We run filling rooms for vape cartridges and fit out about 100 filling places a year. We operate and repair the equipment ourselves.
We need an enclosed, floor-standing cartridge filling machine to replace hand syringes.

1. Fill 100 cartridges per shot, at any set dose from 0.3 to 1.0 ml, equal within 3%. The machine's own part of a cycle may last 30 s.
2. Cartridges are of the 510 pattern: body 10.5 mm, stub M7 x 0.5 and 5 mm long, open glass 30 to 40 mm high. They fill from above, 3 mm off their axis, between centre post and glass. A loaded tray weighs up to 3 kg.
3. The oil thins to 0.2 Pa s only when warm. Keep it warm all the way, at 120 °C at most. Hold an 800 ml charge, topped up by hand.
4. One person must be able to take out everything the oil touches and wash it, with no wiring on it and no hand near the needles.
5. One damaged dosing place must be replaceable by itself. A blocked one must stop the shot before anything breaks.
6. A full spilled charge must not reach the electrics.
7. Operators must see the work. Opening the working space stops all motion but leaves the oil warm. Mains parts stay behind a lock.
8. It must stand in a bay 800 mm wide, 600 mm deep and 1,700 mm high, roll on its own wheels and weigh no more than 85 kg.
9. Supply: 110 V, 60 Hz, 2.0 kW at most. There is no compressed air.
10. A fold-away side shelf must carry 200 N at its outer edge.
11. Wear parts should be catalogue items, changed with hand tools.

The maker is a sheet-metal and machining shop. It won't buy moulds for this volume, and its deburring tumbler doesn't take the largest sheets.

## Design

**1. What the shot demands**
- A 6 mm bore and a 45 mm stroke give 28.3 mm² x 45 = 1.27 ml, so 1.0 ml leaves reserve.
- Drawing is the harder half, because only the atmosphere pushes. At 10 mm/s, oil of 0.2 Pa s loses 128 x 0.2 x 0.052 x 2.83e-7 / (π x 0.0012⁴) = 0.6 bar in a needle of 1.2 mm bore. Stiffer oil must be drawn more slowly.
- I allow 20 N per plunger for seal and flow, or 2,000 N in all, and rate the axis at 2,500 N.

**2. A hundred syringes, no hoses**
One pump with a manifold would share its flow by each branch's resistance, and a hundred tubes would need washing. Instead, one plate drives a hundred plungers, so all strokes are nearly equal. A spread of 0.02 mm between bores changes the dose by 0.7%. The needles draw straight from an open basin.

**3. The head travels, the oil doesn't**
Basin and tray stand side by side, each on its own lift, 184 mm apart. In plan, the basin's lip and the tray nest then clear each other by 3.7 mm. A shuttle carrying both under a fixed head would need three places: 2 x 184 + 83 + 97 = 548 mm. The bay would allow that, but the full basin would be jerked sideways. Its 800 ml stand about 4 mm under the brim, and 1 m/s² tilts the surface 7 mm at the wall. So the head crosses above, on two 15 mm profile rails. The dosing force closes inside the head, and the rails see little but its weight.

**4. Everything wetted in the head is one cassette**
- A needle plate holds 100 barrels of 316 stainless, their needles and their plungers. An aluminium block with two 400 W heaters surrounds the barrels and never touches oil.
- Barrels of 9.53 mm stand in 10.5 mm holes, with 0.49 mm all round. A block 100 K hotter than the cassette moves 89 x 23.6e-6 x 100 = 0.21 mm at the corner needle. Three dowels in radial slots keep the middle in place.
- Each barrel is pressed in singly. Its shoulder takes the push of the shot, and the press fit only the pull of the draw.
- The plungers' heads sit in a sliding keyhole retainer. Four M5 screws and one index pin free the cassette.
- A cradle in the tray's place catches it. The key for the four screws turns about 15 mm beside the outer needles, so a screen of two folded sheets stands on the cradle between them. Needle hubs and key leave 7.7 mm, of which it takes 1.5 mm. The cassette reaches 96 mm up into the head, and this sets the lifts' stroke at 110 mm.

**5. Axes: need against supply** (screw efficiency 0.9)

| Axis | Need | Drive |
|---|---|---|
| Plungers | 2,500 N x 5 mm / (2π x 0.9) = 2.2 N m | NEMA 34 stepper, 4.5 N m; 16 x 5 ball screw |
| Each lift | under 100 N carried; rated 500 N, 0.35 N m | NEMA 23 stepper, 1.2 N m; 12 x 4 ball screw |
| Traverse | under 25 kg at 1 m/s², 25 N; rated 200 N, 0.35 N m | NEMA 23 stepper, 1.2 N m; 12 x 10 ball screw |

Matched angular-contact pairs take the thrust. The lifts have power-off brakes, since a ball screw runs back under load. The seals hold the plunger plate while the cassette is in. With it out, only the motor's detent torque does; whether that suffices has to be worked out. Sleeves back the plate's upper stop collars against the thrust plate, so the drive's 4 kN peak doesn't rest on set screws.

**6. A needle blocked after the draw shows as force**
The whole dosing force passes a 5 kN load cell. The controller stops a shot that needs 250 N more than the last good one at that place. I estimate 135 N of overrun, so one plunger sees 385 N more than usual: 385 / 28.3 = 13.6 MPa in its barrel, and 385 / 11.3 = 34 MPa in its 3.8 mm neck. A needle blocked before the draw takes in no oil, and its vacuum adds only 0.1 x 28.3 = 2.8 N, which the controller doesn't see.

**7. Needles into a narrow gap**
The tray drops between coned guides onto two pins. Their nest is jacked to the needles in y and yaw, and the traverse sets x. Pockets are 10.6 mm wide and 10.5 mm deep, so a 40 mm glass can lean 0.1 x 40 / 10.5 = 0.4 mm. A guide plate above would hold it better, but it would be one more oily part to lift at every tray.

**8. Wet above, electric below**
- A sealed deck parts the chamber from the cupboard. Its rim encloses about 157,000 mm² around the columns, so the 0.9 l of a brim-full basin stand 5.7 mm deep, or 6.4 mm with the drip pan in place, behind a 9.5 mm bar.
- Drivers, fuses and relays stand on a plate behind the cupboard, facing a locked rear door. Inlet and main switch sit in the left panel beside them.
- Coded switches on the three chamber doors take the torque off the drives, and the heaters stay on. The stop button opens the contactor too. At a tray change the lip of the basin, at up to 95 °C, is 15 mm from the tray. So the tray has a handle in front, 85 mm long, whose side lies 86 mm from the lip.
- Most leads rise in two conduits outside the rim; the rest pass sealed glands. Cable chains follow the head and the basin.

**9. Frame and shelf**
The frame is 35 mm aluminium profile with aluminium skins; a welded steel frame would add mass. The right posts have a round corner. Two folding brackets carry the shelf. With the load in the middle of its edge, each strut takes 100 x 614 / 179 = 342 N, and each arm 39,400 N mm / 644 mm³ = 61 MPa. With the load at a corner, an arm 25 mm wide would take about 230 N and 270 MPa, and mild steel yields at about 235 MPa. So the arms are 50 mm wide, which sets them 12.5 mm further in: one takes 200 x 297 / 244 = 243 N, and 243 x 394 / 644 mm³ = 149 MPa. They still fold into the 12 mm behind the board.

**Making, at 100 a year without moulds**
- Posts and rails: 6063 profile, sawn, drilled and tapped; one end screw serves every joint.
- Panes and rear chamber doors: routed polycarbonate.
- Other doors and skins: 5052 sheet, or steel for the button strip, laser-cut, most of them folded, powder-coated. The largest sheets don't fit the tumbler, so a router breaks their edges.
- Plates of head and lifts: 6061, milled from two sides, with related bores in one set-up.
- Barrels and plungers, 10,000 of each a year: turned from stainless bar. Bores are reamed and honed.
- Basin: a milled 304 floor with two folded walls welded on.
- Tray: milled acetal, in one piece with its handle. Heat barriers, insulator and heater cover: milled phenolic laminate.
- Bought: motors, screws, guides, bearings, needles, seals, heaters, controls.

**Assembly and service**
1. Posts, lower rails, castors, floor, shelf.
2. Lower side panels and the loaded control plate.
3. Waist rails, rear frame and the locked rear door.
4. Deck with both lifts, basin heating and tray nest.
5. Side panes and upper beams.
6. Head and cassette, built on benches, then the traverse drive.
7. Upper panels, roof, other doors; then set the nest to the needles.

A worn heater is pushed out of the block with a rod. A scored barrel is pressed out singly.

**Check against the brief**
1. Dose range: met, 1.27 ml. Cycle: 4 x 2.2 + 2 x 4.5 + 2 x 1.2 = 20 s before ramps, met on paper. Equality within 3%: to be tested.
2. Cartridges: pockets fit; needle entry into leaning glasses to be tested. Tray of 3 kg: met, 30 N on a lift rated 500 N.
3. Charge: met, 894 ml to the brim. Limit of 120 °C: met on paper. Both zones are set to 95 °C at most, and after a control fault the cut-outs open at 105 °C, give or take 5 °C. Even a dry basin climbs only 600 / (0.75 x 900 + 1.65 x 500) = 0.4 K/s, which leaves 25 s for their lag. Whether the oil is thin enough at 95 °C is to be tested. The needles hang unheated, so the oil's warmth there and the drawing speed are to be tested.
4. Washing: met. The cassette, estimated at 4.8 kg, leaves on its cradle, and the basin lifts out. Both may be at 95 °C: what keeps hands off until they cool must be settled before release. Hands off the needles: met for lifting, for carrying and for the four screws, whose key turns outside the cradle's screen.
5. Single replacement: met. Blocked needle: to be tested if it blocks after the draw, missed if before; the model needs a check for places that drew nothing. No barrel has its own relief, so protection rests on load cell and controller.
6. Spill: the rim holds a full charge on a level floor; the seals of deck, glands, lift rods and the basin's heater box are to be tested.
7. View: met, a window of 440 x 300 mm. Door switches: met. Lock: not met yet. The control gear lies behind the locked rear door, but the heaters' terminals lie in the chamber under two covers, and any hexagon key would open plain screws. So both covers have lock screws with a pin in the socket, which only a hollow key turns; those of the basin seat, which is one cover, seal as well. The key comes along. The floor, the locked rear door's hinges, the control plate and its closing strips still have plain screws, and need lock screws too.
8. Size: met with the shelf folded, about 710 x 505 x 1,542 mm over switch knob, roof screws and brake pedals in any position. Wheels: met for rolling, four of 60 kg. Mass: missed, estimated at 98 kg; shelf, cable chains and cradle contribute. Question to the buyer: may it weigh 98 kg, as no single part gives back 13 kg?
9. Power: not shown yet. 1,400 W of heaters + 458 W / 0.85 = 1,940 W with both supplies at full load, and heaters 5% over their rating would add 70 W. Only one axis moves at a time; what the supplies then draw is to be worked out. No air is used.
10. Shelf: not met yet. With the load at a corner one arm sees 149 MPa, and its strut 243 x 614 / 179 = 834 N, where it buckles at about 2,600 N. But the strut's 5 mm pin, held at one end, bends at 834 x 3.2 / 12.3 = 217 MPa, too near yield, and one castor carries about 25 + 41 = 66 kg. Both must be stronger. The machine doesn't tip: 200 N x 0.67 m = 134 N m against about 93 kg x 9.81 x 0.28 m = 255 N m. The struts' locks are to be tested.
11. Catalogue wear parts, changed with hand tools: met for needles, seals, guide rings and heaters. Barrels and plungers are made parts, and barrels and the traverse's tail bearing need a press. A hand-screwed press tool comes along. Question to the buyer: may barrels and plungers be our spares?

The needle plate's sag under 2,500 N is still to be measured.

**What the model still lacks**
Nothing in the model below brings the mass down to 85 kg yet, and the buyer's answer on it holds up the release. The model also lacks the check for places that drew nothing, the further lock screws, and stronger strut pins and castors. The press tool isn't drawn.

design.py (build123d, millimetres) builds the pieces and their assembly, and ends with product, the parts list, where each made piece names the folder of its shop programs. Its other words: bodies: what moves as one, the first standing still; joins: how the copies of a body hold; joints: a tree, each at 0 in the pose drawn; stops: copies that meet at the end of a range; loops: pins that close a linkage; couples: gears, screws, belts and cables; cables: drawn only; order: each copy with the way it comes from, and how far; show: about six seconds of the product at work; carries: the load of its use; yearly: how many are made in a year; spec: the ratings, loads, sizes and flows of such a product; drives: what moves each axis; tools: tool points with their payload; tolerances: datums, sizes and fits that matter, by piece. Part 1 of 6:

FILE: design.py
"""Enclosed cartridge filler with 100 needles: cabinet, basin lift, tray lift, traverse and dosing head."""

import math

from build123d import *


# ---------------------------------------------------------------- sizes

# Stock
STRIP_T = 1.21  # steel
SKIN_T = 1.52  # aluminium
CHASSIS_T = 2.28  # aluminium
PANE_T = 5

# Frame: x = 0 is the middle of the door opening, y = 0 the middle of the depth
WIDTH, DEPTH, HEIGHT = 650, 420, 1540
PROFILE, PROFILE_R = 35, 2
ROUND_POST, ROUND_R, ROUND_WALL = 65, 35, 2.2
SLOT, LIP, SLOT_ROOM, SLOT_DEEP, WEB = 8.2, 2.1, 20, 11, 2  # groove for slot 8 hammer nuts
CORE_BORE, CORNER_VOID = 6.8, 3.5
END_THREAD = 25  # depth of the M8 threads in the profiles' ends
KEY_HOLE = 6.5  # the key reaches each end screw through these
HALF = PROFILE / 2
CELL = ROUND_POST - PROFILE  # from one core of a round post to the other, in x and in y
OPENING = WIDTH - PROFILE - ROUND_POST
X_IN, Y_FACE = OPENING / 2, DEPTH / 2
X_LEFT, X_RIGHT, Y_WALL = -X_IN - HALF, X_IN + CELL + HALF, Y_FACE - HALF  # the rails' centre lines
LEFT_BAY, RIGHT_BAY = DEPTH - 2 * PROFILE, DEPTH - 2 * ROUND_POST
BEAM_L, BEAM_X, BEAM_Y = OPENING + CELL, CELL / 2, 105
CASTOR_H, CASTOR_PLATE_T = 70, 9.53
Z_BASE, Z_TOP = CASTOR_H + CASTOR_PLATE_T, HEIGHT - SKIN_T
Z_SILL, Z_WAIST, Z_MID, Z_CROWN = Z_BASE + HALF, 734.5, 1107.5, Z_TOP - HALF  # the rails' centre heights
LEVELS = (Z_SILL, Z_WAIST, Z_MID, Z_CROWN)
SLIM, SLIM_SLOT, SLIM_LIP, SLIM_ROOM, SLIM_DEEP = 18, 6, 1.8, 12, 6.5
Z_CATCH_RAIL, Z_LINTEL = 607, 1130.5
FRONT_LEVELS = (Z_SILL, Z_CATCH_RAIL, Z_WAIST, Z_LINTEL, Z_CROWN)
TRIM_W, TRIM_T = 12, 1.2

# Castor plates, about the corner post's core
LEFT_PLATE, RIGHT_PLATE = 85, 110
STEM_D, LEFT_STEM, RIGHT_STEM = 8, 27, 19  # the stems stand in line with the front and rear rails, for the widest stance
LEFT_STEMS, RIGHT_STEMS = ((LEFT_STEM, 0), (0, LEFT_STEM)), ((RIGHT_STEM, 0), (CELL, CELL - RIGHT_STEM))  # used in front, used behind
LEFT_PLATE_SCREWS = ((52, 0), (0, 52))
RIGHT_PLATE_SCREWS = ((-47, 0), (CELL, CELL + 47))

# Skins
PANEL_DEEP, PANEL_SCREW_Y = 28, 90
PANEL_GAP = 0.5
LOWER_BAY, UPPER_BAY, CHAMBER = Z_WAIST - Z_SILL - PROFILE, Z_CROWN - Z_MID - PROFILE, Z_MID - Z_WAIST - PROFILE
SKIN_SCREW_X = 190
RIM_SCREWS = [(x, s * Y_WALL) for x in (-SKIN_SCREW_X, SKIN_SCREW_X) for s in (-1, 1)] + [(X_LEFT, 0), (X_RIGHT, 0)]  # roof and floor
COVER_W, COVER_LAP = 600, 10  # upper rear cover
VENT_L, VENT_W, VENT_PITCH, VENT_DOWN = 60, 5, (70, 11), 70
GASKET_FLOOR, GASKET_LIP = 2, (12, 1)
GASKET_GRIP = 0.8  # the gasket's slot is so much narrower than the pane
PANE_IN = 10.2  # a side pane's edge in its groove, with room to grow

# Doors
DOOR_DEEP, DOOR_GAP, HINGE_GAP = 10, 2, 3.5
HINGE_L, HINGE_PIN_X, HINGE_PIN_Y, HINGE_SCREWS = 44, 4, 6, 14  # pin: from the post's edge and from its face
LEAF_REACH, DOOR_LEAF_T, FRAME_LEAF_T, CLINCH_HOLE, INSERT_HOLE = 24, 3, 2.5, 5.4, 5
HINGE_OPEN = round(180 + math.degrees(math.atan(DOOR_LEAF_T / LEAF_REACH) + math.asin(HINGE_PIN_Y / math.hypot(LEAF_REACH, DOOR_LEAF_T))) - 0.1, 1)  # the leaf meets the post
CORNER_AT = (ROUND_POST - ROUND_R - HINGE_PIN_X, ROUND_R + HINGE_PIN_Y)  # the round corner's centre, from the pin
HINGE_OPEN_RIGHT = round(180 + math.degrees(math.acos((ROUND_R - HINGE_PIN_Y) / math.hypot(*CORNER_AT)) - math.atan2(*CORNER_AT)), 1)  # the door meets the round corner
HINGE_SCREW_X = 263
DOOR_EDGE = X_IN - HINGE_GAP
CUPBOARD_W, CUPBOARD_H = DOOR_EDGE - 1, Z_CATCH_RAIL - SLIM / 2 - Z_SILL - HALF - 2 * DOOR_GAP
Z_CUPBOARD, CUPBOARD_HINGES = Z_SILL + HALF + DOOR_GAP + CUPBOARD_H / 2, 173
PULL_X, PULL_W, PULL_H, PULL_CUT = 43, 42, 95, (30, 85)
CATCH_X, CATCH_Y, CATCH_SCREWS, CATCH_DOWN, CATCH_PLATE = 40, 7.2, 17, 11.5, (40, 12, 1)
Z_DOOR = Z_WAIST + HALF + DOOR_GAP
WINDOW_DOOR_W, WINDOW_DOOR_H = OPENING - HINGE_GAP - DOOR_GAP, Z_LINTEL - SLIM / 2 - DOOR_GAP - Z_DOOR
WINDOW_W, WINDOW_H, WINDOW_R, Z_WINDOW = 440, 300, 15, 942
WINDOW_HINGES = (811, 1068)
PANE_X, PANE_LAP = (-245, 269), 19
PANE_STUDS = [(x, Z_WINDOW + s * (WINDOW_H / 2 + 10)) for x in (-225, 0, 225) for s in (-1, 1)]
INTERLOCK_X, Z_INTERLOCK, INTERLOCK_SCREWS = 247, 944, 40
REAR_DOOR_W, REAR_DOOR_H = DOOR_EDGE - HALF - DOOR_GAP, CHAMBER - 2 * DOOR_GAP
Z_CHAMBER, REAR_HINGES, REAR_HOLE_X, REAR_HOLES = (Z_WAIST + Z_MID) / 2, 110, 36, 41
LATCH_UP, LATCH_SCREWS, LATCH_SLOT, LATCH_L, LATCH_EAR = 14, 12, 8, 52, 6  # latch block
Z_FRONT_LATCH, REAR_LATCH_X = 830, 42
REAR_INTERLOCK_X, Z_REAR_INTERLOCK = 125, Z_MID - HALF - (X_IN - INTERLOCK_X)  # under the rail
Z_BAY, SERVICE_HINGES, LOCK_X, LOCK_HOLE, DOOR_STOP_X = (Z_SILL + Z_WAIST) / 2, 220, 245, 22.3, 215  # the lower rear cover is a door

# Controls
SCREEN_PANEL_H = Z_CROWN - HALF - Z_LINTEL - SLIM / 2
Z_SCREEN_PANEL = Z_CROWN - HALF - SCREEN_PANEL_H / 2
SCREEN_W, SCREEN_H, SCREEN_GLASS, Z_SCREEN = 177, 126, (137, 75), 1307
SCREEN_BODY, SCREEN_SCREWS = (150, 100), (164, 112)
KEY_X, Z_KEY = 168, 1244
STRIP_FOOT, STRIP_LIP, STRIP_SLOPE, STRIP_TOP = 22, 22, 55, 129
STRIP_RISE = PROFILE * math.tan(math.radians(STRIP_SLOPE))
STRIP_LINE = [(STRIP_FOOT, STRIP_T / 2), (STRIP_T / 2, STRIP_T / 2), (STRIP_T / 2, STRIP_LIP),
              (PROFILE + STRIP_T / 2, STRIP_LIP + STRIP_RISE), (PROFILE + STRIP_T / 2, STRIP_TOP)]  # middle of the sheet: depth, height
STRIP_L, Z_STRIP, STRIP_SCREW_X = OPENING - 1, Z_CATCH_RAIL + SLIM / 2, (-240, 0, 240)
BUTTON_X, BUTTON_HOLE = 176, 22.3  # IEC 60947-5-1 panel hole

# Side table
TABLE_L, TABLE_W, TABLE_T = 620, 350, 15
Z_TABLE_PIVOT, BRACKET_OFF = 746, 6  # the pivot lies BRACKET_OFF from the post and from the board
STRUT_AT, STRUT_L, STRUT_BAR, BRACKET_PIN = 220, 380, (10, 6), 5  # 200 N on the board's edge puts 340 N in a strut that buckles at 2600
ARM_TUBE, ARM_TUBE_WALL = (11, 50), 1.5  # and 60 MPa in an arm, or 150 with the load at a corner
BRACKET_WALL_SCREWS, BRACKET_BOARD_SCREWS, BRACKET_BOARD_Y = (30, 300, 610), (40, 190, 370, 540), 40.5

# Deck
DECK_T, DECK_W, DECK_D = 6.35, BEAM_L - 1, LEFT_BAY - 1
Z_DECK = Z_WAIST + HALF + DECK_T
DECK_SCREWS = [(x, s * BEAM_Y) for x in (-240, 0, 270) for s in (-1, 1)]
CONDUITS, CONDUIT_D = ((205, 149), (255, 149)), 32  # power, signals
DECK_GLANDS, GLAND_D, GLAND_HOLE, GLAND_H = ((-175, 148), (45, 148)), 20, 20.5, 22  # M20 x 1.5
DECK_EARTH_AT = (140, 149)
RIM, RIM_R, RIM_JOINT = (6.35, 9.525), 15, 0.2  # keeps 1.4 l on the deck, and the basin holds 0.9 to its brim
RIM_X, RIM_Y, RIM_STEP, RIM_CORNER = (-268, 298), 168, (115, 118), 28  # its middle line steps in front of the earth stud and the conduits
PAD_W, PAD_T, PAD_STRETCH = 110, 2, 1
PAN_W, PAN_L, PAN_H, PAN_WALL = 70, 180, 12, 3

# Screw drives, along the screw from its shoulder
BEARING_W, BEARING_PROUD, SPACER_L, JOURNAL_L, DRIVE_END = 16, 3, 6, 36, 15
SHIM_T, NIP = 0.5, 0.04  # the shim is picked to suit the pair, so that the plate nips the outer rings
BRACKET_WALL, MOTOR_WALL, COUPLING_AT, SHAFT_GAP, BEARING_NUT_T, SPANNER_H = 20, 10, 37.5, 3, 8, 16
SMALL = dict(journal=10, end=8, bearing=26, inner=15, shim=19, nut=16, spanner=48, side=60, window=34, screw=5, holes=47.14, pilot=38.1,
             motor=56.4, shaft=8, shaft_l=21, coupling=(25, 30))  # NEMA 23 face, bearings 7000
LARGE = dict(journal=12, end=10, bearing=28, inner=17, shim=20, nut=19, spanner=66, side=88, window=54, screw=6, holes=69.6, pilot=73,
             motor=86, shaft=14, shaft_l=32, coupling=(32, 36))  # NEMA 34 face, bearings 7001
NUT_12 = dict(d=12, body=24, length=40, flange=40, flats=30, circle=32, screw=4)
NUT_16 = dict(d=16, body=28, length=50, flange=48, flats=40, circle=38, screw=5)
NUT_FLANGE_T, BUSH_FLANGE_T, BUSH_SEAT = 10, 6, 1.9  # last: what is left of a bush's flange under its screws
BUSH_12 = dict(d=12, body=21, length=57, flange=42, circle=32)
BUSH_16 = dict(d=16, body=28, length=37, flange=48, circle=38)
GUARD, GUARD_SCREWS, Z_GUARD = (58, 55), 23, -42.5  # over the lifts' couplings, which turn in the cupboard
SENSOR_L, SENSOR_GAP, TRAVERSE_SENSOR_GAP = 35, 1, 3  # last: behind the buffer's face, more than it gives
LIFT_OVER, TRAVERSE_OVER, DOSE_OVER = 3, 5, 2  # from each end of a working stroke to its stop; the limit sensors switch about halfway

# Lifts, about their axes
LIFT_X, LIFT_STROKE = 92, 110
COLUMN, COLUMN_WALL, COLUMN_R, TUBE_PLAY = 95.25, 3.175, 5, 0.4
SPIGOT, SPIGOT_H = COLUMN - 2 * COLUMN_WALL - TUBE_PLAY, 3
Z_CAP, CAP_T, BUSH_SINK = 859, 16, 7
Z_PLATEN = Z_CAP + LIFT_OVER
ROD_AT, ROD_SEAT, TIE_AT, TIE_THREAD = 21, 2, 39.5, 10.5
RODS = ((ROD_AT, ROD_AT), (-ROD_AT, -ROD_AT))
CROSSHEAD = (64, 82, 12)
Z_CROSSHEAD = Z_CAP - BUSH_SINK + BUSH_FLANGE_T - BUSH_12["length"] - LIFT_OVER - LIFT_STROKE - CROSSHEAD[2]
LIFT_ROD_L = Z_PLATEN - Z_CROSSHEAD - CROSSHEAD[2] + 2 * ROD_SEAT
Z_LIFT_BASE, LIFT_BASE_T, LIFT_BASE_L, LIFT_THREAD_L, TIE_L = 640, 12, 140, 180, 220
COLUMN_L = Z_CAP - CAP_T + SPIGOT_H - Z_LIFT_BASE - LIFT_BASE_T
PILLAR_D, PILLAR_THREAD, PILLAR_AT, PILLAR_L = 15.875, 16, (70, 120), Z_DECK - DECK_T - Z_LIFT_BASE - LIFT_BASE_T
Z_LIFT_SENSORS = (Z_CROSSHEAD - LIFT_OVER / 2, Z_CROSSHEAD + CROSSHEAD[2] + LIFT_STROKE + LIFT_OVER / 2)
PLATEN_T, INSULATOR_T, HOT_W, HOT_L, HOT_PLATE_T, HOT_SCREWS = 10, 5, 85, 90, 26, (74, 60)
HOT_REAR, TUB_H, TUB_WALL = HOT_L - HOT_W / 2, INSULATOR_T + HOT_PLATE_T, 4.5  # the insulator is a tub round hot plate and wiring
TUB_GASKET_W, TUB_GASKET_T, TUB_REBATE = 3, 2, 1.6  # squeezed 20% at the platen and under the seat
HOT_UP, HOT_HEATER_X, HOT_HEATER_D, HOT_HEATER_L, HOT_PROBE_X, HOT_EARTH_X = 12, 26, 10, 80, 36, -36  # on the hot plate's rear face
BOX_END, BOX_WALL, BOX_GLAND_X, BOX_TERMINAL, BOX_EARTH = 120, 13, -26, (22, 92), (2, 101)  # junction box on the basin platen
SEAT_SCREWS = [(s * HOT_SCREWS[0] / 2, y) for s in (-1, 1) for y in (-HOT_SCREWS[1] / 2, HOT_SCREWS[1] / 2, BOX_END - (BOX_WALL + TUB_GASKET_W) / 2)]
LID_OVER = 3  # the seat is the box's lid, and drips clear of its walls
BASIN_W, BASIN_L, BASIN_H, BASIN_WALL, BASIN_FLOOR, CHANNEL_W, CHANNEL_DEEP = 142, 185, 45, 1.52, 8, 5, 5  # for 800 ml with the needles dipped
BASIN_EDGE, BASIN_LIP = 2.5, (12, 110)  # chamfer of the floor; lips to lift it by
SEAT_T, SEAT_PLAY, SEAT_TAB, SEAT_FLARE = 3.04, 0.4, (22, 40), 20  # the tabs centre a basin that is set down 8 aside
SKIRT, SKIRT_H = 107.95, 29
TRAY_W, TRAY_L, TRAY_T = 172, 160, 16
TRAY_HANDLE = (30, 85)  # in front, away from the hot basin; the deck's rim still passes it from above
POCKET_D, POCKET_DEEP, STUB_HOLE = 10.6, 10.5, 7.2  # for a 510 cartridge: body 10.5, stub M7 x 0.5 and 5 long
TRAY_OFF = 3  # along y: each needle enters between its cartridge's centre post and the glass
NEST_T, NEST_TRIM, NEST_ARMS, NEST_LAND = 11, 2.25, (24, 56), 6  # the nest is set to the needles in y and yaw, the traverse in x
NEST_SCREWS, NEST_DOWELS, NEST_COUNTERBORE = (76, 28), (76, 76), (17, 5.5)
TRAY_PIN, TRAY_GUIDE = dict(d=7.938, h=10, cone=6), dict(d=9.525, h=26, cone=10)  # the guides catch the tray first
PIN_NOSE, PIN_SHANK, PIN_PRESS = 20, (6, 9), 0.03  # half angle of the cones
TRAY_PIN_X, TRAY_HOLE, TRAY_LEAD, TRAY_SLOT, GUIDE_PLAY, REAR_GUIDE_X = 78, 8, 2, 1.5, 0.5, 21
CRADLE, CRADLE_HOLE, CRADLE_AT = (TRAY_W, TRAY_L + 2 * TRAY_OFF, 4.76), 8.2, (-130, -70)  # turned round, it won't seat in the nest; last: its place in the cupboard
CRADLE_POSTS, CRADLE_POST_D, CRADLE_THREAD, CRADLE_NOSE = (154, 124), 12.7, 13, dict(d=6, h=8, cone=4)
CRADLE_FLOAT, CRADLE_SHORT = 0.5, 1  # round each nose, and under the cassette with the lift up
CRADLE_WALL, CRADLE_WALL_DOWN, CRADLE_FOOT, CRADLE_FOOT_SCREWS = 68.25, 7, (52, 80), (118, 56)  # screen between needles and key; it ends under the needles' hexagons

# Traverse
TRAVERSE, TRAVERSE_THREAD_L = 2 * LIFT_X, 260
SUPPORT_T, SUPPORT_X, SUPPORT_Y, SUPPORT_WINDOW = 7.94, 272, (-123, 174.5), (420, 175)
Z_SUPPORT = Z_MID + HALF + SUPPORT_T
SUPPORT_SCREWS = [(x, s * BEAM_Y) for x in (-255, -215, 215, 255) for s in (-1, 1)]
GUIDE_L, GUIDE_PITCH, GUIDE_H, BLOCK_H, BLOCK_X, BLOCK_SCREWS = 400, 40, 10, 16, 70, (20, 25)
SCREW_Y, SCREW_UP, X_SHOULDER = 155, 32, -102
UPRIGHT_T, UPRIGHT_SCREWS, TAIL_BEARING = 12, 13, 22
X_DRIVE_UPRIGHT, X_TAIL_UPRIGHT = X_SHOULDER - BEARING_PROUD, X_SHOULDER + TRAVERSE_THREAD_L - 2
ARM_X, ARM_T, ARM_RING, ARM_SCREW_Y = 20, 20, 44, (96, 113)
STOP = (15, 60, 32)
STOP_SCREWS, STOP_PAIR, STOP_UP, BUFFER = 24, 10, 22, 15

# Dosing head, about the middle of the needles
NEEDLE_PITCH, NEEDLE_ROW, Z_TIPS, NEEDLE_HUB = 14, 10, 1023, 19
NEEDLES = [(NEEDLE_PITCH * (i - (NEEDLE_ROW - 1) / 2), NEEDLE_PITCH * (j - (NEEDLE_ROW - 1) / 2)) for i in range(NEEDLE_ROW) for j in range(NEEDLE_ROW)]
Z_BARREL, NEEDLE_PLATE, NEEDLE_EARS, BLOCK = 1066, (170, 146, 10), 46, (170, 170, 52)
Z_BLOCK = Z_BARREL + NEEDLE_PLATE[2]
BORE_D, PORT_L, DOSE_STROKE = 6, NEEDLE_PLATE[2], 45
BARREL_D, BARREL_L, BARREL_SEAT = 9.525, 68, 8  # the barrels are pressed into the needle plate
BARREL_PRESS = 0.035  # the middle of ISO 286 u7, in an H7 seat: still tight when hot
BARREL_HOLE = 10.5  # 0.49 all round: a block 100 K over the cassette takes 0.21, the drill 0.1 and a cocked barrel 0.07
MOUTH_L, MOUTH_ANGLE, BARREL_EDGE = 1.5, 15, 0.4  # lead-in for the O-ring, ISO 3601-2
MARGIN_Y, BARREL_SCREW_X, DOWEL_X, DOWEL_RUN = 78, (-56, -20, 20, 56), 76, 1
CASSETTE_SCREWS = [(s * x, s * y) for x, y in ((DOWEL_X, -NEEDLE_PITCH), (NEEDLE_PITCH, MARGIN_Y)) for s in (-1, 1)]  # on the rim, where a key swings clear of the needles
HEAD_HEATER_D, HEAD_HEATER_L, HEAD_HEATER_Y, HEAD_HEATER_UP, HEATER_SET_X = 12.5, 100, 76.5, 25, 45  # last: on the unheated end
HEAD_HEATER_IN, HEATER_WAY, KNOCK_OUT, HEATER_SET_SINK = (BLOCK[0] - HEAD_HEATER_L) / 2, 13, 5, 6  # each heater lies in the middle of the block
HEAD_HEATER_BORE_L, DRILL_POINT = HEAD_HEATER_L + 2, 118
BLOCK_CUT_OUT, BLOCK_TERMINAL, BLOCK_PROBE, BLOCK_EARTH = (-32, 18), (0, 20), (24, 12), (38, 28)  # on the block's right end: y and height
CUT_OUT_SCREWS = 24  # KSD301 disc thermostat
COVER_WALL, COVER_DEEP, HEAD_COVER_Y, HEAD_COVER_H, COVER_SLOT = 3, 40, 58, 48, 16  # terminal covers
CARRIAGE, CARRIAGE_WINDOW, Z_CARRIAGE = (240, 247, 12), 138, Z_SUPPORT + BLOCK_H
Z_HEAD = Z_CARRIAGE + CARRIAGE[2]
BARRIER = (140, 14, Z_CARRIAGE - Z_BLOCK - BLOCK[2])
POST_AT, HEAD_CABLE_X, CONDUIT_PASS = (192, 100), 97, 26
HEAD_PLATE, THRUST_PLATE = (236, 150, 16), (224, 140, 16)
Z_PLUNGER_PLATE, PLATE_REBATE = Z_HEAD + BUSH_FLANGE_T + DOSE_OVER, (4, 6)  # the rebate's edge trips the lower sensor
PLUNGER_D, SHANK_D, PLUNGER_HEAD, NECK_D, NECK_L = 5.8, 5, 3, 3.8, 5  # the neck reaches 1.6 or more under the retainer
HEAD_CONE, NECK_EDGE, PISTON_EDGE = 1, 0.2, 0.3  # lead-ins
HEAD_POCKET, HEAD_PLAY = 6.6, 0.1  # each head floats sideways as the hot block grows
GROOVE_D, GROOVE_W, GROOVE_UP = 4.4, 1.3, 1.2  # O-ring 4.2 x 1, squeezed 18%
LAND, GUIDE_GROOVE_W, GUIDE_RING = 1, 2.5, (5.98, 2.4)  # only the PTFE ring and the O-ring touch the bore
GUIDE_UP = GROOVE_UP + GROOVE_W + LAND
PISTON_L = GUIDE_UP + GUIDE_GROOVE_W + LAND
Z_PLUNGER = Z_BARREL + PORT_L + DOSE_OVER + 1
PLUNGER_L = Z_PLUNGER_PLATE + PLUNGER_HEAD - Z_PLUNGER
RETAINER, KEYHOLE_D, KEYHOLE_W, KEYHOLE_SHIFT, THROAT_R = (140, 144.5, 3), 6.4, 4.5, 5.5, 3  # ground on both faces
INDEX_X, RETAINER_EAR, INDEX_PASS = -98, 20, 21  # an index plunger holds the retainer shut or open
RETAINER_PLAY = 0.1  # under the heads of its shoulder screws
RETAINER_SCREWS = [(i * 4 * NEEDLE_PITCH, j * 4 * NEEDLE_PITCH) for i in (-1, 0, 1) for j in (-1, 0, 1) if i or j]
LOAD_CELL = dict(d=98, h=30, hub=52, step=1, web=68, circle=84, screws=8, thread=19, socket=(68, 16))  # through-hole pancake cell
LOAD_CELL_SINK, TIP_ROOM = 2, 10
TOWER_D, TOWER_H, TOWER_SPIGOT, TOWER_SEAT, TOWER_BORE, SPIGOT_FIT, SPIGOT_L = 50.8, 54, 28, 42, 22, 0.06, 2
SMALL_GLAND, SMALL_GLAND_X = dict(d=12, pitch=1.5, thread=6, flats=14, h=19), -62  # M12 x 1.5, for the load cell's lead
HEAD_POST_L, DOSING_THREAD_L = 175, 120
Z_THRUST = Z_HEAD + HEAD_POST_L - 2 * ROD_SEAT
Z_CROWN_PLATE = Z_THRUST + THRUST_PLATE[2]
Z_COLLAR, COLLAR_H = Z_PLUNGER_PLATE - BUSH_FLANGE_T + BUSH_16["length"] + DOSE_STROKE + DOSE_OVER, 12  # the plungers' upper stop
STOP_SLEEVE_D, STOP_SLEEVE_WALL, STOP_SLEEVE_L = 22.225, 2.8, Z_THRUST - Z_COLLAR - COLLAR_H  # tube of 7/8 inch
SENSOR_POST, SENSOR_POST_Y, SENSOR_POST_SCREWS = (26, 10, 80), -90, 8

# Cable chains
CHAIN_PITCH, CHAIN_H, CHAIN_WALL, CHEEK, CHAIN_END, CHAIN_SCREW_AT = 20, 15, 2.5, 4, 24, 12
CHAIN_FOOT, CHAIN_BACKLASH = 1, 1.5  # last: degrees at each pin
CHAIN_UP = CHAIN_H / 2 + CHAIN_FOOT  # from an end bracket's seat to its pin
TRAVERSE_CHAIN = dict(inner=40, screws=24, radius=38, links=(5, 8, 1))  # links: from the fixed end, in the bend, on to the moving end
BASIN_CHAIN = dict(inner=16, screws=9, radius=32, links=(3, 6, 0))
TRAVERSE_BEND, BASIN_BEND = (CHAIN_PITCH / math.sin(math.pi / 2 / c["links"][1]) for c in (TRAVERSE_CHAIN, BASIN_CHAIN))  # across: hung at radii of 8.5 and 7.7 cable diameters
LOOP_AT, LOOP_BRACKET, LOOP_SCREWS = (40, 152), (36, 122), ((52, 62), (72, 62))  # the moving end's pin, on the head
Z_ANCHOR, ANCHOR_X, ANCHOR_Y, ANCHOR_SCREW_X = Z_CROWN_PLATE - TRAVERSE_BEND - 2 * CHAIN_UP, (-85, 180), (124, 183), (-60, 50, 155)
CHAIN_POST_W, CHAIN_POST_Y, CHAIN_POST_SCREWS, RAIL_FOOT = 36, 177.5, 18, 10
BOX_GLAND = (BOX_GLAND_X, CHAIN_POST_Y - CHAIN_UP - BASIN_BEND)
HANGER_DROP, HANGER_Y, HANGER_TAB, HANGER_SCREW_Y = GLAND_H + 2 + CHAIN_END, 52, 20, (58, 72)  # first: from the platen down to the moving end's pin

# Control plate, as seen from behind: u runs to -x, v is the height
Y_CONTROL, CONTROL_Z, CONTROL_FLANGE, CONTROL_SCREW_Y = 85, (82, 748), 30, 68
CLOSER_GAP, CLOSER_LEG, CLOSER_SCREWS = 1, 25, (-260, 0, 260)  # two strips close the mains bay from the control plate to the side panels
Z_DRIVERS, Z_DIN, Z_LOWER_DIN, Z_SUPPLIES = 600, 400, 225, 200
SMALL_DRIVER, LARGE_DRIVER = (34, 118, 76), (52, 150, 97)
DRIVER_U = dict(basin=220, tray=160, traverse=100, plunger=30)
BOARD, BOARD_R, BOARD_SCREWS, BOARD_U, STANDOFF_L = (100, 70, 1.6), 2, (92, 62), -75, 10
BOARD_UP, STANDOFF_HOLE = STANDOFF_L - CHASSIS_T, 4.2
RELAY_U, RELAY_SCREWS = (-180, -245), 47.6
DIN_RAILS = {"DIN rail": (-15, Z_DIN, 530, (-225, 0, 225)), "Short DIN rail": (-210, Z_LOWER_DIN, 100, (-35, 35))}  # u, v, length, screws
SUPPLY_48, SUPPLY_48_U, SUPPLY_48_SCREWS = (215, 115, 30), 135, (150, 50)
SUPPLY_24, SUPPLY_24_U, SUPPLY_24_SCREWS = (129, 97, 30), -75, (105, 77)
EARTH_AT, Z_MOTOR_GROMMETS, GROMMET_HOLE, SENSOR_GROMMET_HOLE = (-275, 130), 478, 30, 12
CONTROL_GROMMETS = [(u, Z_MOTOR_GROMMETS) for u in (LIFT_X, -LIFT_X, 0)]
SENSOR_GROMMETS = [(s * LIFT_X, Z_LIFT_SENSORS[0]) for s in (1, -1)]

# On the lower rear cover, from its middle: along x and downward
FAN, FAN_SCREWS, FAN_AT, COVER_EARTH_AT = 120, 105, (-135, 215), (-230, 120)

# On the left lower panel, from its middle: forward and upward
INLET_AT, INLET_CUT, INLET_SCREWS, INLET_DEEP = (-135, -265), (33, 25), 42, 58  # IEC 60320 C20
BOOT_GRIP, BOOT_ROOM, BOOT_WALL, BOOT_STRETCH = 18, 14, 2, 1.6  # over the inlet's terminals, stretched 5% or more
BOOT_WAYS = ((-7, 8), (10, 4))  # place and diameter of each lead
SWITCH_AT, SWITCH_HOLE, SWITCH_SCREWS, PANEL_EARTH_AT = (-135, 205), 12, 36, (-135, -185)  # cam switch with a plate 48 x 48

# Fasteners
PITCH = {3: 0.5, 4: 0.7, 5: 0.8, 6: 1, 8: 1.25, 10: 1.5, 12: 1.75}
CLEAR = {3: 3.4, 4: 4.5, 5: 5.5, 6: 6.6, 8: 9}
CAP_HEAD = {3: (5.5, 2.5), 4: (7, 3), 5: (8.5, 4), 6: (10, 5), 8: (13, 6)}  # diameter, key
BUTTON_HEAD = {3: (5.7, 1.65, 2), 4: (7.6, 2.2, 2.5), 6: (10.5, 3.3, 4), 8: (14, 4.4, 5)}  # diameter, height, key
SUNK_HEAD = {4: (8.96, 2.5), 6: (13.44, 4), 8: (17.92, 5)}  # diameter, key
DOWEL_HOLE, DOWEL_SLIP, DOWEL_SEAT = 5.97, 6.03, 9  # for pins of 6: pressed, sliding, and how deep
LEAD_IN, GLUE_PLAY = 0.5, 0.1  # the play of glued seats in printed pieces


# ---------------------------------------------------------------- shared features

LOW, HIGH = (Align.CENTER, Align.CENTER, Align.MIN), (Align.CENTER, Align.CENTER, Align.MAX)
RIGHT, LEFT, BACK, FRONT, UP, DOWN = (1, 0, 0), (-1, 0, 0), (0, 1, 0), (0, -1, 0), (0, 0, 1), (0, 0, -1)


def at(point, toward=UP, along=None):
    """A place whose z points toward, and whose x lies along."""
    return Location(Plane(origin=point, z_dir=toward, x_dir=along or (BACK if abs(Vector(toward).X) > 0.9 else RIGHT)))


def on(points, z=0, toward=UP):
    """Places at points of a level face."""
    return [at((x, y, z), toward) for x, y in points]


def corners(w, h=None):
    return [(i * w / 2, j * (h or w) / 2) for i in (-1, 1) for j in (-1, 1)]


def ring(d, start=45, count=4):
    turns = [math.radians(start + 360 * k / count) for k in range(count)]
    return [(d / 2 * math.cos(a), d / 2 * math.sin(a)) for a in turns]


def round_each(centres, points):
    return [(x + u, y + v) for x, y in centres for u, v in points]


def bore(places, d, depth, lead=0):
    """Sinks a hole at each place, with a lead-in chamfer."""
    with Locations(*places):
        Cylinder(d / 2, depth, align=HIGH, mode=Mode.SUBTRACT)
        if lead:
            Cone(d / 2, d / 2 + lead, lead, align=HIGH, mode=Mode.SUBTRACT)


def tapped(places, d, depth):
    """A blind thread, drilled three pitches deeper."""
    bore(places, d, depth)
    bore(places, round(d - PITCH[d], 1), depth + 3 * PITCH[d])


def counterbored(places, d, depth):
    bore(places, CLEAR[d], depth)
    bore(places, CAP_HEAD[d][0] + 1, d + 0.5)


def countersunk(places, d, depth):
    bore(places, CLEAR[d], depth, (SUNK_HEAD[d][0] - CLEAR[d]) / 2)


def slot(centre, d, length, z, depth, angle=0):
    """Sinks a slot for a pin of diameter d that moves through length."""
    with BuildSketch(Plane.XY.offset(z)) as outline:
        with Locations(centre):
            SlotCenterToCenter(length, d, rotation=angle)
    extrude(outline.sketch, amount=-depth, mode=Mode.SUBTRACT)


def plate(w, h, t, r, z=0, mode=Mode.ADD):
    """A slab with round corners, from z up."""
    with BuildSketch(Plane.XY.offset(z)) as outline:
        RectangleRounded(w, h, r)
    extrude(outline.sketch, amount=t, mode=mode)


def folded(line, t):
    """Section of a sheet along its middle line, bent to an inner radius of one thickness."""
    with BuildSketch() as section:
        with BuildLine():
            FilletPolyline(*line, radius=1.5 * t)
        trace(line_width=t)
    return section.sketch


def channel_line(w, deep, t):
    return [(-(w - t) / 2, -deep), (-(w - t) / 2, -t / 2), ((w - t) / 2, -t / 2), ((w - t) / 2, -deep)]


def pan(w, h, deep, t):
    """A sheet with its face on z = 0 and four edges folded back."""
    with BuildPart() as sheet:
        extrude(Plane.XZ * folded(channel_line(w, deep, t), t), amount=h / 2 - 2 * t, both=True)
        extrude(Plane.YZ * folded(channel_line(h, deep, t), t), amount=w / 2 - 2 * t, both=True)
    return sheet.part


def motor_face(drive):
    """How far the motor's flange lies behind the screw's shoulder."""
    return JOURNAL_L + DRIVE_END + SHAFT_GAP + drive["shaft_l"]


def drive_seat(face, drive, t):
    """In a plate of thickness t: the recess that pilots the bearings and holds their shim, and the bracket's screws."""
    bore([face], drive["bearing"], BEARING_PROUD + SHIM_T - NIP, LEAD_IN)
    bore([face], drive["bearing"] - 5, t)
    counterbored([face * p for p in on(corners(drive["holes"]), -t, DOWN)], drive["screw"], t)


# ---------------------------------------------------------------- frame

def grooves(angles):
    """The grooves of one cell of profile that face the given ways (0 is +y), and its core bore."""
    floor, slant = HALF - SLOT_DEEP, WEB * math.sqrt(2)
    side = [(SLOT / 2, HALF), (SLOT / 2, HALF - LIP), (SLOT_ROOM / 2, HALF - LIP), (SLOT_ROOM / 2, SLOT_ROOM / 2 + slant / 2), (floor - slant / 2, floor)]
    with BuildSketch() as cut:
        for angle in angles:
            Polygon(*[(-x, y) for x, y in side], *side[::-1], align=None, rotation=angle)
        Circle(CORE_BORE / 2)
    return cut.sketch


def square_section():
    with BuildSketch() as section:
        RectangleRounded(PROFILE, PROFILE, PROFILE_R)
        add(grooves((0, 90, 180, 270)), mode=Mode.SUBTRACT)
        with Locations(*corners(PROFILE - 2 * WEB - CORNER_VOID)):
            Rectangle(CORNER_VOID, CORNER_VOID, mode=Mode.SUBTRACT)
    return section.sketch


def round_section():
    """Two cells, at the origin and at (CELL, CELL), joined by the round corner and a slanted inner wall."""
    far, core, room = CELL + HALF, HALF - SLOT_DEEP, SLOT_ROOM / 2 + WEB
    cell = [(-HALF, -HALF), (room, -HALF), (room, -room + 1.5), (core, -core + 1.5), (core, core), (-core + 1.5, core), (-room + 1.5, room), (-HALF, room)]
    with BuildSketch() as outline:
        Polygon((-HALF, -HALF), (far, -HALF), (far, far), (CELL - HALF, far), (-HALF, HALF), align=None)
        fillet([v for v in outline.vertices() if v.X > CELL and v.Y < 0], ROUND_R)
    with BuildSketch() as section:
        add(outline.sketch)
        offset(outline.sketch, amount=-ROUND_WALL, kind=Kind.INTERSECTION, mode=Mode.SUBTRACT)
        Polygon(*cell, align=None)
        Polygon(*[(CELL - y, CELL - x) for x, y in cell[::-1]], align=None)
        add(grooves((90, 180)), mode=Mode.SUBTRACT)
        with Locations((CELL, CELL)):
            add(grooves((0, 270)), mode=Mode.SUBTRACT)
        void = HALF - WEB - CORNER_VOID / 2
        with Locations((-void, -void), (CELL + void, CELL + void)):
            Rectangle(CORNER_VOID, CORNER_VOID, mode=Mode.SUBTRACT)
    return section.sketch


def slim_section():
    side = [(HALF, SLIM_SLOT / 2), (HALF - SLIM_LIP, SLIM_SLOT / 2), (HALF - SLIM_LIP, SLIM_ROOM / 2), (HALF - SLIM_DEEP, SLIM_ROOM / 2)]
    with BuildSketch() as section:
        RectangleRounded(PROFILE, SLIM, 1)
        for angle in (0, 180):
            Polygon(*side, *[(x, -y) for x, y in side[::-1]], align=None, rotation=angle, mode=Mode.SUBTRACT)
        Circle(CORE_BORE / 2, mode=Mode.SUBTRACT)
    return section.sketch


def square_post(x_levels, y_levels):
    with BuildPart() as post:
        extrude(square_section(), amount=Z_TOP - Z_BASE)
        bore([at((0, 0, 0), DOWN)], 8, END_THREAD)
        bore([at((HALF, 0, z - Z_BASE), RIGHT) for z in x_levels], KEY_HOLE, PROFILE)
        bore([at((0, HALF, z - Z_BASE), BACK) for z in y_levels], KEY_HOLE, PROFILE)
    return post.part


def round_post(x_levels, y_levels):
    with BuildPart() as post:
        extrude(round_section(), amount=Z_TOP - Z_BASE, dir=UP)
        bore(on(((0, 0), (CELL, CELL)), 0, DOWN), 8, END_THREAD)
        bore([at((-HALF, 0, z - Z_BASE), LEFT) for z in x_levels], KEY_HOLE, ROUND_POST)
        bore([at((CELL, CELL + HALF, z - Z_BASE), BACK) for z in y_levels], KEY_HOLE, ROUND_POST)
    return post.part


def rail(length, key_holes=(), section=square_section):
    """A length of profile along z about its middle, tapped at both ends."""
    with BuildPart() as bar:
        extrude(section(), amount=length / 2, both=True)
        bore([at((0, 0, length / 2), UP), at((0, 0, -length / 2), DOWN)], 8, END_THREAD)
        for z in key_holes:
            bore([at((HALF, 0, z), RIGHT)], KEY_HOLE, PROFILE)
    return bar.part


def make_left_front_post():
    return square_post(FRONT_LEVELS, LEVELS)


def make_left_rear_post():
    return square_post(LEVELS, LEVELS)


def make_right_front_post():
    return round_post(FRONT_LEVELS, LEVELS)


def make_right_rear_post():
    return round_post(LEVELS, LEVELS)


def make_cross_rail():
    return rail(OPENING)


def make_mullion_rail():
    return rail(OPENING, [0])


def make_mullion():
    return rail(CHAMBER)


def make_left_rail():
    return rail(LEFT_BAY)


def make_right_rail():
    return rail(RIGHT_BAY)


def make_left_beam_rail():
    return rail(LEFT_BAY, (-BEAM_Y, BEAM_Y))


def make_right_beam_rail():
    return rail(RIGHT_BAY, (-BEAM_Y, BEAM_Y))


def make_beam():
    return rail(BEAM_L)


def make_lintel():
    return rail(OPENING, section=slim_section)


def make_catch_rail():
    with BuildPart() as bar:
        add(make_lintel())
        bore([at((CATCH_Y, -SLIM / 2, s * CATCH_X + k * CATCH_SCREWS), FRONT) for s in (-1, 1) for k in (-1, 1)], 4, SLIM)
    return bar.part


def trim_section():
    with BuildSketch() as section:
        Rectangle(TRIM_T, TRIM_W, align=(Align.MAX, Align.CENTER))
        Rectangle(SLIM_LIP, SLIM_SLOT - 0.3, align=(Align.MIN, Align.CENTER))
        with Locations((SLIM_LIP, 0)):
            Rectangle(TRIM_T, SLIM_SLOT + 3, align=(Align.MIN, Align.CENTER))
    return section.sketch


def make_trim_strip():
    with BuildPart() as strip:
        extrude(trim_section(), amount=OPENING / 2, both=True)
    return strip.part


def make_key_hole_plug():
    """Closes a key hole in a round post flush with the corner; drawn in the post's plan."""
    with BuildPart() as plug:
        with Locations(at((CELL + 7, 0, 0), RIGHT)):
            Cylinder((KEY_HOLE - GLUE_PLAY) / 2, HALF, align=LOW)
        chamfer(plug.edges().filter_by(GeomType.CIRCLE).sort_by(Axis.X)[0], LEAD_IN)
        with Locations((CELL + HALF - ROUND_R, ROUND_R - HALF, 0)):
            Cylinder(ROUND_R, 2 * KEY_HOLE, mode=Mode.INTERSECT)
    return plug.part


def make_left_castor_plate():
    with BuildPart() as foot:
        with BuildSketch():
            with Locations((-HALF, -HALF)):
                RectangleRounded(LEFT_PLATE, LEFT_PLATE, PROFILE_R + 1, align=(Align.MIN, Align.MIN))
        extrude(amount=CASTOR_PLATE_T)
        countersunk(on([(0, 0)], 0, DOWN), 8, CASTOR_PLATE_T)
        countersunk(on(LEFT_PLATE_SCREWS, 0, DOWN), 6, CASTOR_PLATE_T)
        bore(on(LEFT_STEMS, 0, DOWN), STEM_D, CASTOR_PLATE_T)
    return foot.part


def make_right_castor_plate():
    with BuildPart() as foot:
        with BuildSketch() as outline:
            with Locations((CELL + HALF, -HALF)):
                Rectangle(RIGHT_PLATE, RIGHT_PLATE, align=(Align.MAX, Align.MIN))
            plain = [v for v in outline.vertices() if v.X < 0 or v.Y > 0]
            fillet([v for v in outline.vertices() if v.X > 0 and v.Y < 0], ROUND_R)
            fillet(plain, PROFILE_R + 1)
        extrude(amount=CASTOR_PLATE_T)
        countersunk(on(((0, 0), (CELL, CELL)), 0, DOWN), 8, CASTOR_PLATE_T)
        countersunk(on(RIGHT_PLATE_SCREWS, 0, DOWN), 6, CASTOR_PLATE_T)
        bore(on(RIGHT_STEMS, 0, DOWN), STEM_D, CASTOR_PLATE_T)
    return foot.part


# ---------------------------------------------------------------- skins and doors

def make_roof():
    with BuildPart() as roof:
        with BuildSketch() as outline:
            with Locations((X_LEFT - HALF, 0)):
                Rectangle(WIDTH, DEPTH, align=(Align.MIN, Align.CENTER))
            left = outline.vertices().group_by(Axis.X)[0]
            fillet(outline.vertices().group_by(Axis.X)[-1], ROUND_R)
            fillet(left, PROFILE_R)
            with Locations(*RIM_SCREWS):
                Circle(CLEAR[4] / 2, mode=Mode.SUBTRACT)
        extrude(amount=SKIN_T)
    return roof.part


def make_floor():
    with BuildPart() as floor:
        with BuildSketch() as outline:
            with Locations((BEAM_X, 0)):
                Rectangle(WIDTH - 14, DEPTH - 14)
            for x, side in ((X_LEFT - HALF, LEFT_PLATE), (X_RIGHT + HALF, RIGHT_PLATE)):
                with Locations((x, -Y_FACE), (x, Y_FACE)):
                    Rectangle(2 * side + 2, 2 * side + 2, mode=Mode.SUBTRACT)
            fillet(outline.vertices(), 2)
            with Locations(*RIM_SCREWS):
                Circle(CLEAR[4] / 2, mode=Mode.SUBTRACT)
        extrude(amount=SKIN_T)
    return floor.part


def panel_screws(h, span):
    """Where the screws of a flush panel bear on its upper and lower flanges."""
    return [at((x, s * (h / 2), -HALF), (0, -s, 0)) for x in (-span, span) for s in (-1, 1)]


def side_panel(bay, h):
    with BuildPart() as panel:
        add(pan(bay - 2 * PANEL_GAP, h, PANEL_DEEP, SKIN_T))
        bore([p * Pos(0, 0, SKIN_T) for p in panel_screws(h, PANEL_SCREW_Y)], CLEAR[4], SKIN_T)
    return panel.part


def make_left_lower_panel():
    """Carries the mains inlet and the main switch."""
    with BuildPart() as panel:
        add(side_panel(LEFT_BAY, LOWER_BAY))
        with BuildSketch():
            with Locations(INLET_AT):
                RectangleRounded(*INLET_CUT, 2)
                with GridLocations(INLET_SCREWS, 0, 2, 1):
                    Circle(CLEAR[3] / 2)
        extrude(amount=-SKIN_T, mode=Mode.SUBTRACT)
        bore(on([SWITCH_AT]), SWITCH_HOLE, SKIN_T)
        bore(on(round_each([SWITCH_AT], corners(SWITCH_SCREWS)) + [PANEL_EARTH_AT]), CLEAR[4], SKIN_T)
    return panel.part


def make_right_lower_panel():
    return side_panel(RIGHT_BAY, LOWER_BAY)


def make_left_upper_panel():
    return side_panel(LEFT_BAY, UPPER_BAY)


def make_right_upper_panel():
    return side_panel(RIGHT_BAY, UPPER_BAY)


def screen_panel_screws():
    return [at((s * X_IN, y, -HALF), (-s, 0, 0)) for s in (-1, 1) for y in (-SCREEN_PANEL_H / 3, SCREEN_PANEL_H / 3)]


def make_screen_panel():
    """Folded 0 to 0.5 under the opening; the screws draw its flanges out."""
    screen = (0, Z_SCREEN - Z_SCREEN_PANEL)
    with BuildPart() as panel:
        add(pan(OPENING, SCREEN_PANEL_H - 2 * PANEL_GAP, PANEL_DEEP, SKIN_T))
        with BuildSketch():
            with Locations(screen):
                RectangleRounded(SCREEN_BODY[0] + 1, SCREEN_BODY[1] + 1, 2)
            with Locations(*round_each([screen], corners(*SCREEN_SCREWS))):
                Circle(CLEAR[3] / 2)
            with Locations((KEY_X, Z_KEY - Z_SCREEN_PANEL)):
                Circle(19.2 / 2)
        extrude(amount=-SKIN_T, mode=Mode.SUBTRACT)
        bore([p * Pos(0, 0, SKIN_T) for p in screen_panel_screws()], CLEAR[4], SKIN_T)
    return panel.part


def button_places():
    """On the face of the slope: start, stop, start."""
    slope = math.radians(STRIP_SLOPE)
    normal = Vector(0, -math.sin(slope), math.cos(slope))
    return [at(Vector(x, HALF + STRIP_T / 2, STRIP_LIP + STRIP_RISE / 2) + normal * STRIP_T / 2, normal) for x in (-BUTTON_X, 0, BUTTON_X)]


def make_button_strip():
    with BuildPart() as strip:
        extrude(Plane.YZ * folded(STRIP_LINE, STRIP_T), amount=STRIP_L / 2, both=True)
        bore([p * Pos(0, 0, STRIP_T) for p in button_places()], BUTTON_HOLE, 3 * STRIP_T)
        bore([at((x, PROFILE, Z_WAIST - Z_STRIP), FRONT) for x in STRIP_SCREW_X], CLEAR[4], STRIP_T)
    return strip.part


COVER_SCREWS = [(x, z) for x in (-SKIN_SCREW_X, SKIN_SCREW_X) for z in (Z_MID, Z_CROWN)] + [(s * X_LEFT, (Z_MID + Z_CROWN) / 2) for s in (-1, 1)]


def vents(centre):
    with BuildSketch() as slots:
        with Locations(centre):
            with GridLocations(*VENT_PITCH, 4, 5):
                SlotOverall(VENT_L, VENT_W)
    return slots.sketch


def make_upper_rear_cover():
    with BuildPart() as cover:
        with BuildSketch():
            with Locations((0, (Z_MID + Z_CROWN) / 2)):
                RectangleRounded(COVER_W, Z_CROWN - Z_MID + 2 * COVER_LAP, 5)
            with Locations(*COVER_SCREWS):
                Circle(CLEAR[4] / 2, mode=Mode.SUBTRACT)
            add(vents((0, Z_CROWN - VENT_DOWN)), mode=Mode.SUBTRACT)
        extrude(amount=SKIN_T)
    return cover.part


def make_lower_rear_cover():
    """A locked door to breaker, fuses and drivers; y runs downward."""
    with BuildPart() as cover:
        with Locations((WINDOW_DOOR_AT[0], 0)):
            add(pan(WINDOW_DOOR_W, LOWER_BAY - 2 * DOOR_GAP, DOOR_DEEP, SKIN_T))
        extrude(vents((0, Z_BAY - Z_WAIST + VENT_DOWN)), amount=-SKIN_T, mode=Mode.SUBTRACT)
        bore(on([FAN_AT]), FAN - 6, SKIN_T)
        bore(on(round_each([FAN_AT], corners(FAN_SCREWS)) + [COVER_EARTH_AT]), CLEAR[4], SKIN_T)
        bore(on(hinge_holes((-SERVICE_HINGES, SERVICE_HINGES))), CLINCH_HOLE, SKIN_T)
        bore(on([(LOCK_X, 0)]), LOCK_HOLE, SKIN_T)
    return cover.part

def side_pane(bay):
    with BuildPart() as pane:
        plate(bay + 2 * PANE_IN, CHAMBER + 2 * (SLOT_DEEP - GASKET_FLOOR), PANE_T, 2, -PANE_T / 2)
    return pane.part


def make_left_pane():
    return side_pane(LEFT_BAY)


def make_right_pane():
    return side_pane(RIGHT_BAY)


def gasket_section():
    """Stands on the groove's floor and holds the pane's edge."""
    with BuildSketch() as section:
        Rectangle(SLOT, SLOT_DEEP, align=(Align.CENTER, Align.MIN))
        with Locations((0, SLOT_DEEP)):
            Rectangle(*GASKET_LIP, align=(Align.CENTER, Align.MIN))
        with Locations((0, GASKET_FLOOR)):
            Rectangle(PANE_T - GASKET_GRIP, SLOT_DEEP, align=(Align.CENTER, Align.MIN), mode=Mode.SUBTRACT)
    return section.sketch


def pane_gasket(bay):
    with BuildPart() as gasket:
        extrude(gasket_section(), amount=bay / 2, both=True)
    return gasket.part


def make_left_pane_gasket():
    return pane_gasket(LEFT_BAY)


def make_right_pane_gasket():
    return pane_gasket(RIGHT_BAY)


def hinge_holes(heights):
    return [(-HINGE_SCREW_X, z + s * HINGE_SCREWS) for z in heights for s in (-1, 1)]


INTERLOCK_HOLES = [(INTERLOCK_X, Z_INTERLOCK + s * INTERLOCK_SCREWS) for s in (-1, 1)]
WINDOW_DOOR_AT = (WINDOW_DOOR_W / 2 - DOOR_EDGE, Z_DOOR + WINDOW_DOOR_H / 2)
CUPBOARD_AT = (CUPBOARD_W / 2 - DOOR_EDGE, 0)


def make_window_door():
    """Drawn in the front's own x and height."""
    with BuildPart() as door:
        with Locations(WINDOW_DOOR_AT):
            add(pan(WINDOW_DOOR_W, WINDOW_DOOR_H, DOOR_DEEP, SKIN_T))
        with BuildSketch():
            with Locations((0, Z_WINDOW)):
                RectangleRounded(WINDOW_W, WINDOW_H, WINDOW_R)
        extrude(amount=-SKIN_T, mode=Mode.SUBTRACT)
        bore(on(hinge_holes(WINDOW_HINGES)), CLINCH_HOLE, SKIN_T)
        bore(on(INTERLOCK_HOLES), CLEAR[4], SKIN_T)
        bore(on(PANE_STUDS), 4, SKIN_T)
    return door.part


def make_window_pane():
    with BuildPart() as pane:
        with BuildSketch():
            with Locations((sum(PANE_X) / 2, Z_WINDOW - 1)):
                RectangleRounded(PANE_X[1] - PANE_X[0], WINDOW_H + 2 * PANE_LAP + 2, 5)
        extrude(amount=PANE_T)
        bore(on(PANE_STUDS + INTERLOCK_HOLES, PANE_T), 5, PANE_T)
    return pane.part


def make_cupboard_door():
    """Drawn as the left one; turned over, it is the right one."""
    with BuildPart() as door:
        with Locations(CUPBOARD_AT):
            add(pan(CUPBOARD_W, CUPBOARD_H, DOOR_DEEP, SKIN_T))
        with BuildSketch():
            with Locations((-PULL_X, 0)):
                RectangleRounded(*PULL_CUT, 1)
        extrude(amount=-SKIN_T, mode=Mode.SUBTRACT)
        bore(on(hinge_holes((-CUPBOARD_HINGES, CUPBOARD_HINGES))), CLINCH_HOLE, SKIN_T)
    return door.part


def make_rear_door():
    with BuildPart() as door:
        with BuildSketch():
            with Locations((REAR_DOOR_W / 2 - DOOR_EDGE, 0)):
                RectangleRounded(REAR_DOOR_W, REAR_DOOR_H, 2)
        extrude(amount=-PANE_T)
        bore(on(hinge_holes((-REAR_HINGES, REAR_HINGES))), INSERT_HOLE, PANE_T)
        bore(on([(-REAR_HOLE_X, s * REAR_HOLES) for s in (-1, 1)]), CLEAR[6], PANE_T)
        bore(on([(s * INTERLOCK_SCREWS - REAR_INTERLOCK_X, Z_REAR_INTERLOCK - Z_CHAMBER) for s in (-1, 1)]), CLEAR[4], PANE_T)
    return door.part


def make_latch_block():
    """Lies on a profile at z = 0; the latch looks along -y from y = 0."""
    across = 2 * LATCH_SCREWS + 12
    with BuildPart() as block:
        Box(16, LATCH_L, LATCH_UP + 8, align=(Align.CENTER, Align.MIN, Align.MIN))
        Box(across, 20, LATCH_EAR, align=(Align.CENTER, Align.MIN, Align.MIN))
        Box(across, 6, 8, mode=Mode.SUBTRACT)  # room for the door's edge
        for x in (-LATCH_SCREWS, LATCH_SCREWS):
            slot((x, LATCH_SLOT), CLEAR[4], 2, LATCH_EAR, LATCH_EAR, 90)
        bore([at((0, 0, LATCH_UP), FRONT)], 10 + GLUE_PLAY, LATCH_L, LEAD_IN)
    return block.part


TABLE_SCREWS = [(s * (Y_WALL - CELL - BRACKET_BOARD_Y), -z) for s in (-1, 1) for z in BRACKET_BOARD_SCREWS]


def make_table_board():
    """About the brackets' pivot; the underside lies on z = 0."""
    with BuildPart() as board:
        with BuildSketch():
            with Locations((0, BRACKET_OFF - TABLE_L / 2)):
                RectangleRounded(TABLE_W, TABLE_L, 3)
        extrude(amount=-TABLE_T)
        bore(on(TABLE_SCREWS), 2.8, TABLE_T - 4)
    return board.part


CONTROL_LINE = [(u - BEAM_X, z) for u, z in channel_line(BEAM_L, CONTROL_FLANGE, CHASSIS_T)]
DRIVER_SIZE = {axis: LARGE_DRIVER if axis == "plunger" else SMALL_DRIVER for axis in DRIVER_U}
CONTROL_M4 = ([(u, Z_DRIVERS + s * (DRIVER_SIZE[axis][1] / 2 - 4.5)) for axis, u in DRIVER_U.items() for s in (-1, 1)]
              + [(u, Z_DRIVERS + s * RELAY_SCREWS / 2) for u in RELAY_U for s in (-1, 1)])
DIN_SCREWS = [(u + along, v) for u, v, length, screws in DIN_RAILS.values() for along in screws]
BOARD_HOLES = round_each([(BOARD_U, Z_DRIVERS)], corners(*BOARD_SCREWS))
SUPPLY_48_HOLES = round_each([(SUPPLY_48_U, Z_SUPPLIES)], corners(*SUPPLY_48_SCREWS))
